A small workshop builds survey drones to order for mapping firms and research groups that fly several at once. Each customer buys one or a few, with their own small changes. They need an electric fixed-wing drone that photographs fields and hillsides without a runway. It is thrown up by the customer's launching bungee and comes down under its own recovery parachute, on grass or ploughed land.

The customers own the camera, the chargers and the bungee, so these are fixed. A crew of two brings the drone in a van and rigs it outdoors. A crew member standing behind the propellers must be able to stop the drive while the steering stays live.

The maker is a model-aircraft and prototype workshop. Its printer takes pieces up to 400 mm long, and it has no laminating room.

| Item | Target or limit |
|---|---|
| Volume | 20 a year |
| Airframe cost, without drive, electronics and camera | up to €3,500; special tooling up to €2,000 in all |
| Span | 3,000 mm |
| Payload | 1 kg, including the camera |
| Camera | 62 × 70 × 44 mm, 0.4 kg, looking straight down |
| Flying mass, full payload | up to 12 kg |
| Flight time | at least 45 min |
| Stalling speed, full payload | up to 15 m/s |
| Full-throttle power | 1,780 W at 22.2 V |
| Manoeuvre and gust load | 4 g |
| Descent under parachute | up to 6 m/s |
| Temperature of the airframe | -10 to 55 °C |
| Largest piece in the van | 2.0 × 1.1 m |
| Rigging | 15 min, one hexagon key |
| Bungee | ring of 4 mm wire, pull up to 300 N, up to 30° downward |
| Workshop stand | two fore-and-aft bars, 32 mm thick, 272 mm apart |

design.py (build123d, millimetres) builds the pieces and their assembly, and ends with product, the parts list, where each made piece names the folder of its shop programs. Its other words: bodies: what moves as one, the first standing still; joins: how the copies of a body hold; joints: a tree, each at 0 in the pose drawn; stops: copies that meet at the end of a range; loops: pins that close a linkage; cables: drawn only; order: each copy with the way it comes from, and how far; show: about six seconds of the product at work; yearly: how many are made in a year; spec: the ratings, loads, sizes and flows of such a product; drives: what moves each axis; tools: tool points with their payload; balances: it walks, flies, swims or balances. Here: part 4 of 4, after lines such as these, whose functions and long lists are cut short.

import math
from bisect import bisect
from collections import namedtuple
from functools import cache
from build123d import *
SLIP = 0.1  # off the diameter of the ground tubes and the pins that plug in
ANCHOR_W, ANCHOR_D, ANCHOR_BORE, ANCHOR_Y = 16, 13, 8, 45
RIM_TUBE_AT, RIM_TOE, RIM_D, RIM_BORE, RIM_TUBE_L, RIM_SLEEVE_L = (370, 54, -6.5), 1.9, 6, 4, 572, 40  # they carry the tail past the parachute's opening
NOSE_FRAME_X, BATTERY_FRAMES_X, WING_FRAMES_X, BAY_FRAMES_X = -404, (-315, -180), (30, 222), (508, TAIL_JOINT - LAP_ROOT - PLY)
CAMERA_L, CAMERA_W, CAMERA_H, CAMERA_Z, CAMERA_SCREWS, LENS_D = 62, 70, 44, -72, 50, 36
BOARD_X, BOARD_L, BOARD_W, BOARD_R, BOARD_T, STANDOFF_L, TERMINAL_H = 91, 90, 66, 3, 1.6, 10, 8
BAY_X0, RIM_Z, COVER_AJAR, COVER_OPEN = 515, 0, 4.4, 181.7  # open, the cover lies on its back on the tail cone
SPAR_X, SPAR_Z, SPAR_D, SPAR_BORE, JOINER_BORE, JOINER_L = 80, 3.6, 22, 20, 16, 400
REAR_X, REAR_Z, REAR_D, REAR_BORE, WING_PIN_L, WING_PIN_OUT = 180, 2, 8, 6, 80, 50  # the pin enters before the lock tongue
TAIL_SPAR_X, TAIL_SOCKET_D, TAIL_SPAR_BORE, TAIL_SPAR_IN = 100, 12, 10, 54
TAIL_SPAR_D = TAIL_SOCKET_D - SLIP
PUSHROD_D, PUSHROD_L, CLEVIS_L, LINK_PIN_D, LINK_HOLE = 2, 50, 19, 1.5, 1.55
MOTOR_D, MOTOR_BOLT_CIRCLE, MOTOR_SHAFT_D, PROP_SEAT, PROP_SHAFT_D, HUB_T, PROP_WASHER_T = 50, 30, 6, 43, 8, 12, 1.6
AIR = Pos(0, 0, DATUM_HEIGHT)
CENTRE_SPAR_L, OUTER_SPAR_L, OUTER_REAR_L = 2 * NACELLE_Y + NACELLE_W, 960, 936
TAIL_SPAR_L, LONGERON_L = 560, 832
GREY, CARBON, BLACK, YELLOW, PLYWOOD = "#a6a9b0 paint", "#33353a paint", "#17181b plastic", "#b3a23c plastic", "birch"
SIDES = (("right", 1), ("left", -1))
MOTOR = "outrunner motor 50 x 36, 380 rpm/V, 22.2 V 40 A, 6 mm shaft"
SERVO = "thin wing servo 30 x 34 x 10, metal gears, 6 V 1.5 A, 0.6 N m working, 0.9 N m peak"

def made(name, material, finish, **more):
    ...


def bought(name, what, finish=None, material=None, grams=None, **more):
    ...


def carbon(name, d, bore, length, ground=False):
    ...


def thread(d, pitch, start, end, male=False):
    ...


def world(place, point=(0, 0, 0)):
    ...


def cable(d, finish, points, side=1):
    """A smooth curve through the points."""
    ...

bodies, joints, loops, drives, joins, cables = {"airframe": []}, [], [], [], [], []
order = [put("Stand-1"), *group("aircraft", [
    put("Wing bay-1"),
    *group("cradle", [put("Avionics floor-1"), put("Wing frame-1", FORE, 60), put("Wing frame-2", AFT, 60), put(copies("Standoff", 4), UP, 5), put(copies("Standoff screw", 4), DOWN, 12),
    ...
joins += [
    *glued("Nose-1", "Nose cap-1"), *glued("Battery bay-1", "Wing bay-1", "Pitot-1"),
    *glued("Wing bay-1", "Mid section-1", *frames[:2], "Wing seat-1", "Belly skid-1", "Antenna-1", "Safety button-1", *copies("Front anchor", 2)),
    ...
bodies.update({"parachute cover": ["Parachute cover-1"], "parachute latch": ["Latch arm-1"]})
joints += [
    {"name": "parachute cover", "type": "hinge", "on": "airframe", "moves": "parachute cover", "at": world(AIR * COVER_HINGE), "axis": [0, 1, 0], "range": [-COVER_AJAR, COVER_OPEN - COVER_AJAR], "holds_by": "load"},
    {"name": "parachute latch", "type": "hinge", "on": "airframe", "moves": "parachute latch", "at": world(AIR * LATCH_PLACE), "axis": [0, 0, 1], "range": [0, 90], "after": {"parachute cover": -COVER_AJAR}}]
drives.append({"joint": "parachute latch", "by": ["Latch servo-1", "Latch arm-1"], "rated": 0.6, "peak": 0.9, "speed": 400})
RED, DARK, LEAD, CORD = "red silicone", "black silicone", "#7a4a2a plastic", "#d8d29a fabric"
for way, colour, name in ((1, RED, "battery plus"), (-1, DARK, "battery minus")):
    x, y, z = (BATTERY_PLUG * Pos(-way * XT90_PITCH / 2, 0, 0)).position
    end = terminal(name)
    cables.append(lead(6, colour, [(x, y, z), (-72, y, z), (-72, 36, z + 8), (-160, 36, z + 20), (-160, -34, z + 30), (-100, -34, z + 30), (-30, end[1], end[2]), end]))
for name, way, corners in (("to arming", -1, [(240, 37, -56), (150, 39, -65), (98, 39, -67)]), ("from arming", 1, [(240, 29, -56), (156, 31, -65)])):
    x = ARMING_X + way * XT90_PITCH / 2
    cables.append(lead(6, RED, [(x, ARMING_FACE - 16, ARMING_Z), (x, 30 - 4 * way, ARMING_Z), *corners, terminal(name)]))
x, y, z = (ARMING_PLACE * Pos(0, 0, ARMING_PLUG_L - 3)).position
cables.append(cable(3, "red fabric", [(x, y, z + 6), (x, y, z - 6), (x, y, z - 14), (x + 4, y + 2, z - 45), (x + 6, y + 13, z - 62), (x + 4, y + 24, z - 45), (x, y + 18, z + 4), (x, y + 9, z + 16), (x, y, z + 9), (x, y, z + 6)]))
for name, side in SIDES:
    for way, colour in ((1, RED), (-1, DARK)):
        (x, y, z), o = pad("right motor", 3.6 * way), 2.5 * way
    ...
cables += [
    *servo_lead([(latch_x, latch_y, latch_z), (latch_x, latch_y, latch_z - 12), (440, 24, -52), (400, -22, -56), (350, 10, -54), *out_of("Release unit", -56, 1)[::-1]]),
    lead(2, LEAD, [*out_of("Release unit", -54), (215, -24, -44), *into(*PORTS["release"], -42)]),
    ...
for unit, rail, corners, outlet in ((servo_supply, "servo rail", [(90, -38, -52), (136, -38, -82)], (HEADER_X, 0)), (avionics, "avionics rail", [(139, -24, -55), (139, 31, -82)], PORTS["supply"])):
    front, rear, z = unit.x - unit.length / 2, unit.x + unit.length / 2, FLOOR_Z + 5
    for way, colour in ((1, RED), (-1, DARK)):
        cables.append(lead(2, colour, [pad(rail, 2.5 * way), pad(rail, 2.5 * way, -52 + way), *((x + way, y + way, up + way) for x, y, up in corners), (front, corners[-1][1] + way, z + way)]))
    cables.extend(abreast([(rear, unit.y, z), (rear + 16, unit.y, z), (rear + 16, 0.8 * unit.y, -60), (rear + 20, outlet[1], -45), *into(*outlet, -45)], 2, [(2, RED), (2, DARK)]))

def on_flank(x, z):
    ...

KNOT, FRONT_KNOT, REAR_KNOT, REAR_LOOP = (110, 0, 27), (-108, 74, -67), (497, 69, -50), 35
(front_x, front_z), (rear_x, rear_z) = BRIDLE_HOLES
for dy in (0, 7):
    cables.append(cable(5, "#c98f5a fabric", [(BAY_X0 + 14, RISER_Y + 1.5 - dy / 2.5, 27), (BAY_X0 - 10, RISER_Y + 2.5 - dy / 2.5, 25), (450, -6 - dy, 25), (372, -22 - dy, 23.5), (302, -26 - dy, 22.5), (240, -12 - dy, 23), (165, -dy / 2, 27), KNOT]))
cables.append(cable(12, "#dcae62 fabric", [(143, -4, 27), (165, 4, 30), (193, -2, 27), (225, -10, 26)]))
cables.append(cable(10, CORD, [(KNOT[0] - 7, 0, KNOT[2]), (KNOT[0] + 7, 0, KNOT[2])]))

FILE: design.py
for side in (1, -1):
    for k in (0, 1):
        cables.append(cable(3.5, CORD, [KNOT, (85, 14 + 9 * k, 23), (50, 17 + 12 * k, 21), (3, 16 + 14 * k, 15), (-27, 26 + 10 * k, 13 - k), (-54 + 5 * k, 46 + 3 * k, 8),
                                        *(on_flank(x + 5 * k, z) for x, z in ((-72, -2), (-86, -12), (-96, -24), (-103, -48))), FRONT_KNOT], side))
        cables.append(cable(3.5, CORD, [FRONT_KNOT, on_flank(-80, -62 - 9 * k), on_flank(front_x - 10, -64 - 7 * k), (front_x - 1.5, 71.5, front_z + 1.5 - 3 * k), *((front_x, y, front_z + 1.5 - 3 * k) for y in (66, ANCHOR_Y))], side))
        aft = [(426, 61, 2), on_flank(464, -20)] if k else [on_flank(406, -17), on_flank(454, -35)]
        cables.append(cable(3.5, CORD, [KNOT, (126, 22 - 6 * k, 23.5), (156, 38 - 8 * k, 23.5), (184, 56 - 6 * k, 22), (222, 78 - 5 * k, 21), (276, 81 - 5 * k, 13.5), (321, 79 - 5 * k, 6.5), (378, 70 - 5 * k, 0), *aft, REAR_KNOT], side))
        cables.append(cable(3.5, CORD, [REAR_KNOT, on_flank(rear_x + 20, -60 - 3 * k), on_flank(rear_x + REAR_LOOP + 3 * k, -57), on_flank(rear_x + 20, -48 + 3 * k), (rear_x + 2, 63.5, rear_z - 1.5 + 3 * k),
                                        *((rear_x, y, rear_z - 1.5 + 3 * k) for y in (58, ANCHOR_Y))], side))
    cables.append(cable(3.5, CORD, [on_flank(470, 6), on_flank(485, -10), REAR_KNOT], side))
    cables.append(cable(11, CORD, [(rear_x, ANCHOR_Y, rear_z), (rear_x, ANCHOR_Y - 9, rear_z)], side))
    cables.append(cable(11, CORD, [(front_x - 4, ANCHOR_Y - 5.6, front_z + 2), (front_x + 4, ANCHOR_Y - 5.6, front_z + 2)], side))
    for x, y, z in (FRONT_KNOT, (front_x - 4, 75, front_z), REAR_KNOT):
        cables.append(cable(9, CORD, [(x - 6, y + 1, z - 1), (x + 6, y + 1, z + 1)], side))


def fly(turns, roll=0, pitch=0, yaw=0, seconds=1.0, **more):
    return {"move": {"right propeller": -360 * turns, "left propeller": 360 * turns, "right aileron": -15 * roll, "left aileron": 15 * roll,
                     "right ruddervator": 25 * (yaw - pitch), "left ruddervator": -25 * (yaw + pitch), **more}, "seconds": seconds, "steady": True}


SHUT = {"parachute cover": -COVER_AJAR}
product = {
    "name": "Twin-motor V-tail fixed-wing drone",
    "yearly": 20,
    "balances": True,
    "pieces": {name: piece for entry in [
        made("Nose cap", "PA12", "#1f2126 paint"),
        *(made(name, "PA12", CARBON) for name in ("Nose", "Battery bay", "Wing bay", "Mid section", "Parachute bay", "Tail cone", "Parachute cover", "Belly skid")),
        *(made(name, "PA12", GREY) for name in ("Centre block", "Nacelle", "Right wing tip", "Left wing tip", "Tail cap")),
        *(made(name, "PA12", "white plastic") for name in ("Servo frame", "Tail servo frame", "Latch bracket")),
        *(made(name, "PA12", CARBON) for name in ("Front anchor", "Rear anchor")),
        *(made(f"{side} {name} {half} skin", "ABS", GREY) for side in ("Right", "Left") for name in ("centre", "outer", "tail") for half in ("upper", "lower")),
        *(made(f"{side} {name} core", "foam", "#e8e4d8 plastic") for side in ("Right", "Left") for name in ("centre", "outer", "tail")),
        *(made(name, "ABS", GREY) for name in ("Aileron", "Ruddervator", "Servo hatch")),
        *(made(name, "plywood", PLYWOOD) for name in (
            "Nose frame", "Wing frame", "Wing seat", "Avionics floor", "Battery tray", "Battery stop", "Latch frame", "Bay frame", "Bay floor",
            "Front tail frame", "Rear tail frame", "Joint rib", "Outer rib", "Bay rib", "Hinge rib", "Centre rib A", "Centre rib B", "Tail rib A", "Tail rib B", "Tail rib C")),
        *(made(name, "phenolic laminate", YELLOW) for name in ("Nacelle rib", "Firewall", "Aileron rib", "Ruddervator rib")),
        *(made(name, "phenolic laminate", BLACK) for name in ("Aileron horn", "Ruddervator horn")),
        *(made(name, "aluminium 6061-T6", "aluminium") for name in ("Hardpoint", "Tail socket", "Wing tongue", "Tail tongue", "Launch hook", "Nose link")),
        *(made(name, "stainless steel 304", "stainless steel") for name in ("Pushrod", "Wing pin", "Aileron hinge wire", "Ruddervator hinge wire")),
        made("Power board", "FR4", "green"),
        bought("Stand", "double-X keyboard stand", "#1b1c1f paint", "steel", 3000),
        carbon("Longeron", REAR_D, REAR_BORE, LONGERON_L), carbon("Centre spar", SPAR_D, SPAR_BORE, CENTRE_SPAR_L), carbon("Centre rear spar", REAR_D, REAR_BORE, CENTRE_SPAR_L),
        carbon("Outer spar", SPAR_D, SPAR_BORE, OUTER_SPAR_L), carbon("Outer rear spar", REAR_D, REAR_BORE, OUTER_REAR_L),
        carbon("Wing joiner", SPAR_BORE - SLIP, JOINER_BORE, JOINER_L, ground=True), carbon("Tail spar", TAIL_SPAR_D, TAIL_SPAR_BORE, TAIL_SPAR_L, ground=True),
        carbon("Rim tube", RIM_D, RIM_BORE, RIM_TUBE_L),
        *(bought(f"{name} tape", "PVC adhesive tape, 22 wide", "#0e0f12 plastic", "PVC", 3, flexible=True) for name in ("Nose", "Bay", "Aft")),
        bought("Motor base", MOTOR, "aluminium", "aluminium", 34, threads=[thread(4, 0.7, hole.position, hole.position + Vector(0, 0, 6.5)) for hole in PolarLocations(MOTOR_BOLT_CIRCLE / 2, 4, 45)]),
        bought("Motor stator", MOTOR, "copper", "copper", 95), bought("Motor bearing", MOTOR, "steel", "steel", 3), bought("Motor can", MOTOR, "#1d1f28 paint", "steel", 75),
        bought("Motor bell", MOTOR, "aluminium", "aluminium", 45, threads=[thread(PROP_SHAFT_D, 1.25, (0, 0, PROP_SEAT + HUB_T), (0, 0, PROP_SEAT + 27), True)]),
        bought("Right propeller", "propeller 15 x 8 inch, reverse hand", "#9a9e9c plastic", "PA6-GF30", 44), bought("Left propeller", "propeller 15 x 8 inch, normal hand", "#9a9e9c plastic", "PA6-GF30", 44),
        bought("Propeller washer", "ISO7089 M8"), bought("Spinner nut", "self-locking spinner nut M8", "#17181b paint", "aluminium", 6, threads=[thread(PROP_SHAFT_D, 1.25, (0, 0, 0), (0, 0, 16))]),
        bought("Motor controller", "brushless motor controller 22.2 V 60 A, on a finned plate", "#283a70 plastic", "aluminium", 60),
        *(bought(name, SERVO, BLACK, "aluminium", 25) for name in ("Servo", "Latch servo")), *(bought(name, SERVO, "#55575c plastic", "aluminium", 3) for name in ("Servo arm", "Latch arm")),
        bought("Clevis", "steel clevis M2", "steel", "steel", 1.5, threads=[thread(PUSHROD_D, 0.4, (CLEVIS_L - 10, 0, 0), (CLEVIS_L, 0, 0))]), bought("Clevis pin", "ISO2338 1.5x5"),
        bought("Panel plug", "keyed servo plug, 3 poles, 5 A", "green plastic", "PA6", 1), bought("Panel socket", "keyed servo socket, 3 poles, 5 A", "green plastic", "PA6", 1),
        bought("Battery", "lithium polymer battery 6S 22.2 V 16 Ah 15 C, cased, with XT90 socket, 100 A fuse, protection board and thermistor", "#2a3550 plastic", "plastic", 2100),
        bought("Battery plug", "XT90-S anti-spark plug 90 A", "yellow plastic", "PA6", 14),
        bought("Battery strap", "hook-and-loop strap, 20 wide", "red fabric", "fabric", 8, flexible=True),
        bought("Stand strap", "hook-and-loop strap, 20 wide, with a loop at each end", "red fabric", "fabric", 17, flexible=True),
        bought("Camera", "survey camera 5 V 4 W", BLACK, "aluminium", 400, threads=[thread(3, 0.5, (0, y, 0), (-8, y, 0)) for y in (-CAMERA_SCREWS / 2, CAMERA_SCREWS / 2)]),
        bought("Parachute", "recovery parachute 2.4 m with spring pilot chute, packed", "#c8452f fabric", "fabric", 480),
        bought("Release unit", "parachute release unit with its own 7.4 V 0.4 Ah cell, charger, protection board and thermistor; servo outlet 6 V 2 A", "#b8322a plastic", "ABS", 40),
        bought("Autopilot", "autopilot board in its case, with two inertial units, barometer and supply outlets, 5 V 2.5 W", "#e0661c plastic", "ABS", 75), bought("Damper", "self-adhesive damping pad 11 x 8, soft polyurethane foam, 1.5 N/mm", BLACK, "foam", 0.2),
        bought("Servo regulator", "switching regulator 22.2 V to 6 V 8 A", "blue plastic", "aluminium", 25), bought("Avionics regulator", "switching regulator 22.2 V to 5 V 3 A", "blue plastic", "aluminium", 20),
        bought("Airspeed sensor", "differential pressure sensor 5 V 0.1 W", BLACK, "ABS", 8), bought("Buzzer", "piezo buzzer 5 V 0.1 W", BLACK, "ABS", 4),
        bought("Telemetry radio", "telemetry radio 900 MHz 5 V 2 W", "aluminium", "aluminium", 25), bought("Receiver", "radio control receiver 2.4 GHz 5 V 0.5 W", BLACK, "ABS", 12),
        bought("Satellite receiver", "satellite receiver with compass 5 V 0.5 W", BLACK, "ABS", 35), bought("Antenna", "whip antenna 900 MHz", "#3a3230 plastic", "TPE", 8),
        bought("Pitot", "pitot tube with mast", "#55575c paint", "aluminium", 10), bought("Safety button", "safety push button with lamp, 3.3 V", "white plastic", "ABS", 2),
        bought("Arming socket", "XT90 panel socket 90 A", "yellow plastic", "PA6", 12), bought("Arming plug", "XT90-S anti-spark loop plug 90 A, with an eye", "yellow plastic", "PA6", 12),
        bought("Standoff", "aluminium standoff M3 x 10", "aluminium", "aluminium", 0.5, threads=[thread(3, 0.5, (0, 0, 0), (0, 0, STANDOFF_L))]),
        *(bought(name, what) for what, names in {
            "ISO4762 M3x30": ["Socket bolt"], "ISO7089 M3": ["Socket washer", "Stop washer"], "ISO10511 M3": ["Socket nut", "Stop nut"], "ISO4032 M2": ["Jam nut"],
            "INSERT M3x5": ["Nose insert", "Frame insert", "Firewall insert"], "ISO7380 M3x8": ["Link screw"], "ISO7380 M3x10": ["Nose screw", "Lock screw"], "ISO7380 M3x16": ["Stop screw"],
            "ISO7045 M3x8": ["Camera screw", "Frame screw", "Standoff screw"], "ISO7045 M3x6": ["Board screw"],
            "TAPPING 2.2x6.5": ["Arming screw", "Latch screw", "Bracket screw", "Servo screw", "Hatch screw", "Controller screw", "Tip screw"], "ISO4762 M5x35": ["Wing bolt"], "ISO7089 M5": ["Wing washer"],
            "ISO4762 M3x10": ["Firewall screw"], "ISO4762 M4x10": ["Motor screw"], "ISO2338 3x40": ["Cover pin"], "ISO2338 4x35": ["Tail pin"], "ISO2338 4x20": ["Hook pin"]}.items() for name in names),
    ] for name, piece in entry.items()},
    "bodies": bodies,
    "joins": joins,
    "joints": joints,
    "loops": loops,
    "drives": drives,
    "stops": [{"joint": "parachute cover", "at": -COVER_AJAR, "between": ["Parachute cover-1", "Parachute bay-1"]},
              {"joint": "parachute cover", "at": COVER_OPEN - COVER_AJAR, "between": ["Parachute cover-1", "Tail cone-1"]}],
    "cables": cables,
    "order": order,
    "tools": [{"on": "Camera-1", "at": world(AIR, (NOSE_FRAME_X - CAMERA_L / 2, 0, CAMERA_Z)), "payload_kg": 1}],
    "show": [{"move": SHUT, "seconds": 0.4}, {"move": {"parachute latch": 90}, "seconds": 0.3},
             fly(2, roll=1, seconds=0.7), fly(5, roll=-1, seconds=0.8), fly(8, pitch=1, seconds=0.7), fly(11, pitch=-1, seconds=0.7), fly(14, yaw=1, seconds=0.7), fly(17, yaw=-1, seconds=0.7), fly(18, seconds=0.6),
             {"move": {"parachute latch": 0}, "seconds": 0.3}, {"move": {"parachute cover": COVER_OPEN - COVER_AJAR}, "seconds": 0.9}],
    # the mass is an estimate: 9 kg flying, and 3 kg for the stand
    "spec": {"grams": 12000, "size": [None, 3000, None], "volts": 22.2, "watts": 1780,
             "loads": [{"joint": f"{side} {name}", "newton_metres": moment} for side, _ in SIDES for name, moment in (("aileron", 0.35), ("ruddervator", 0.25))]},
}
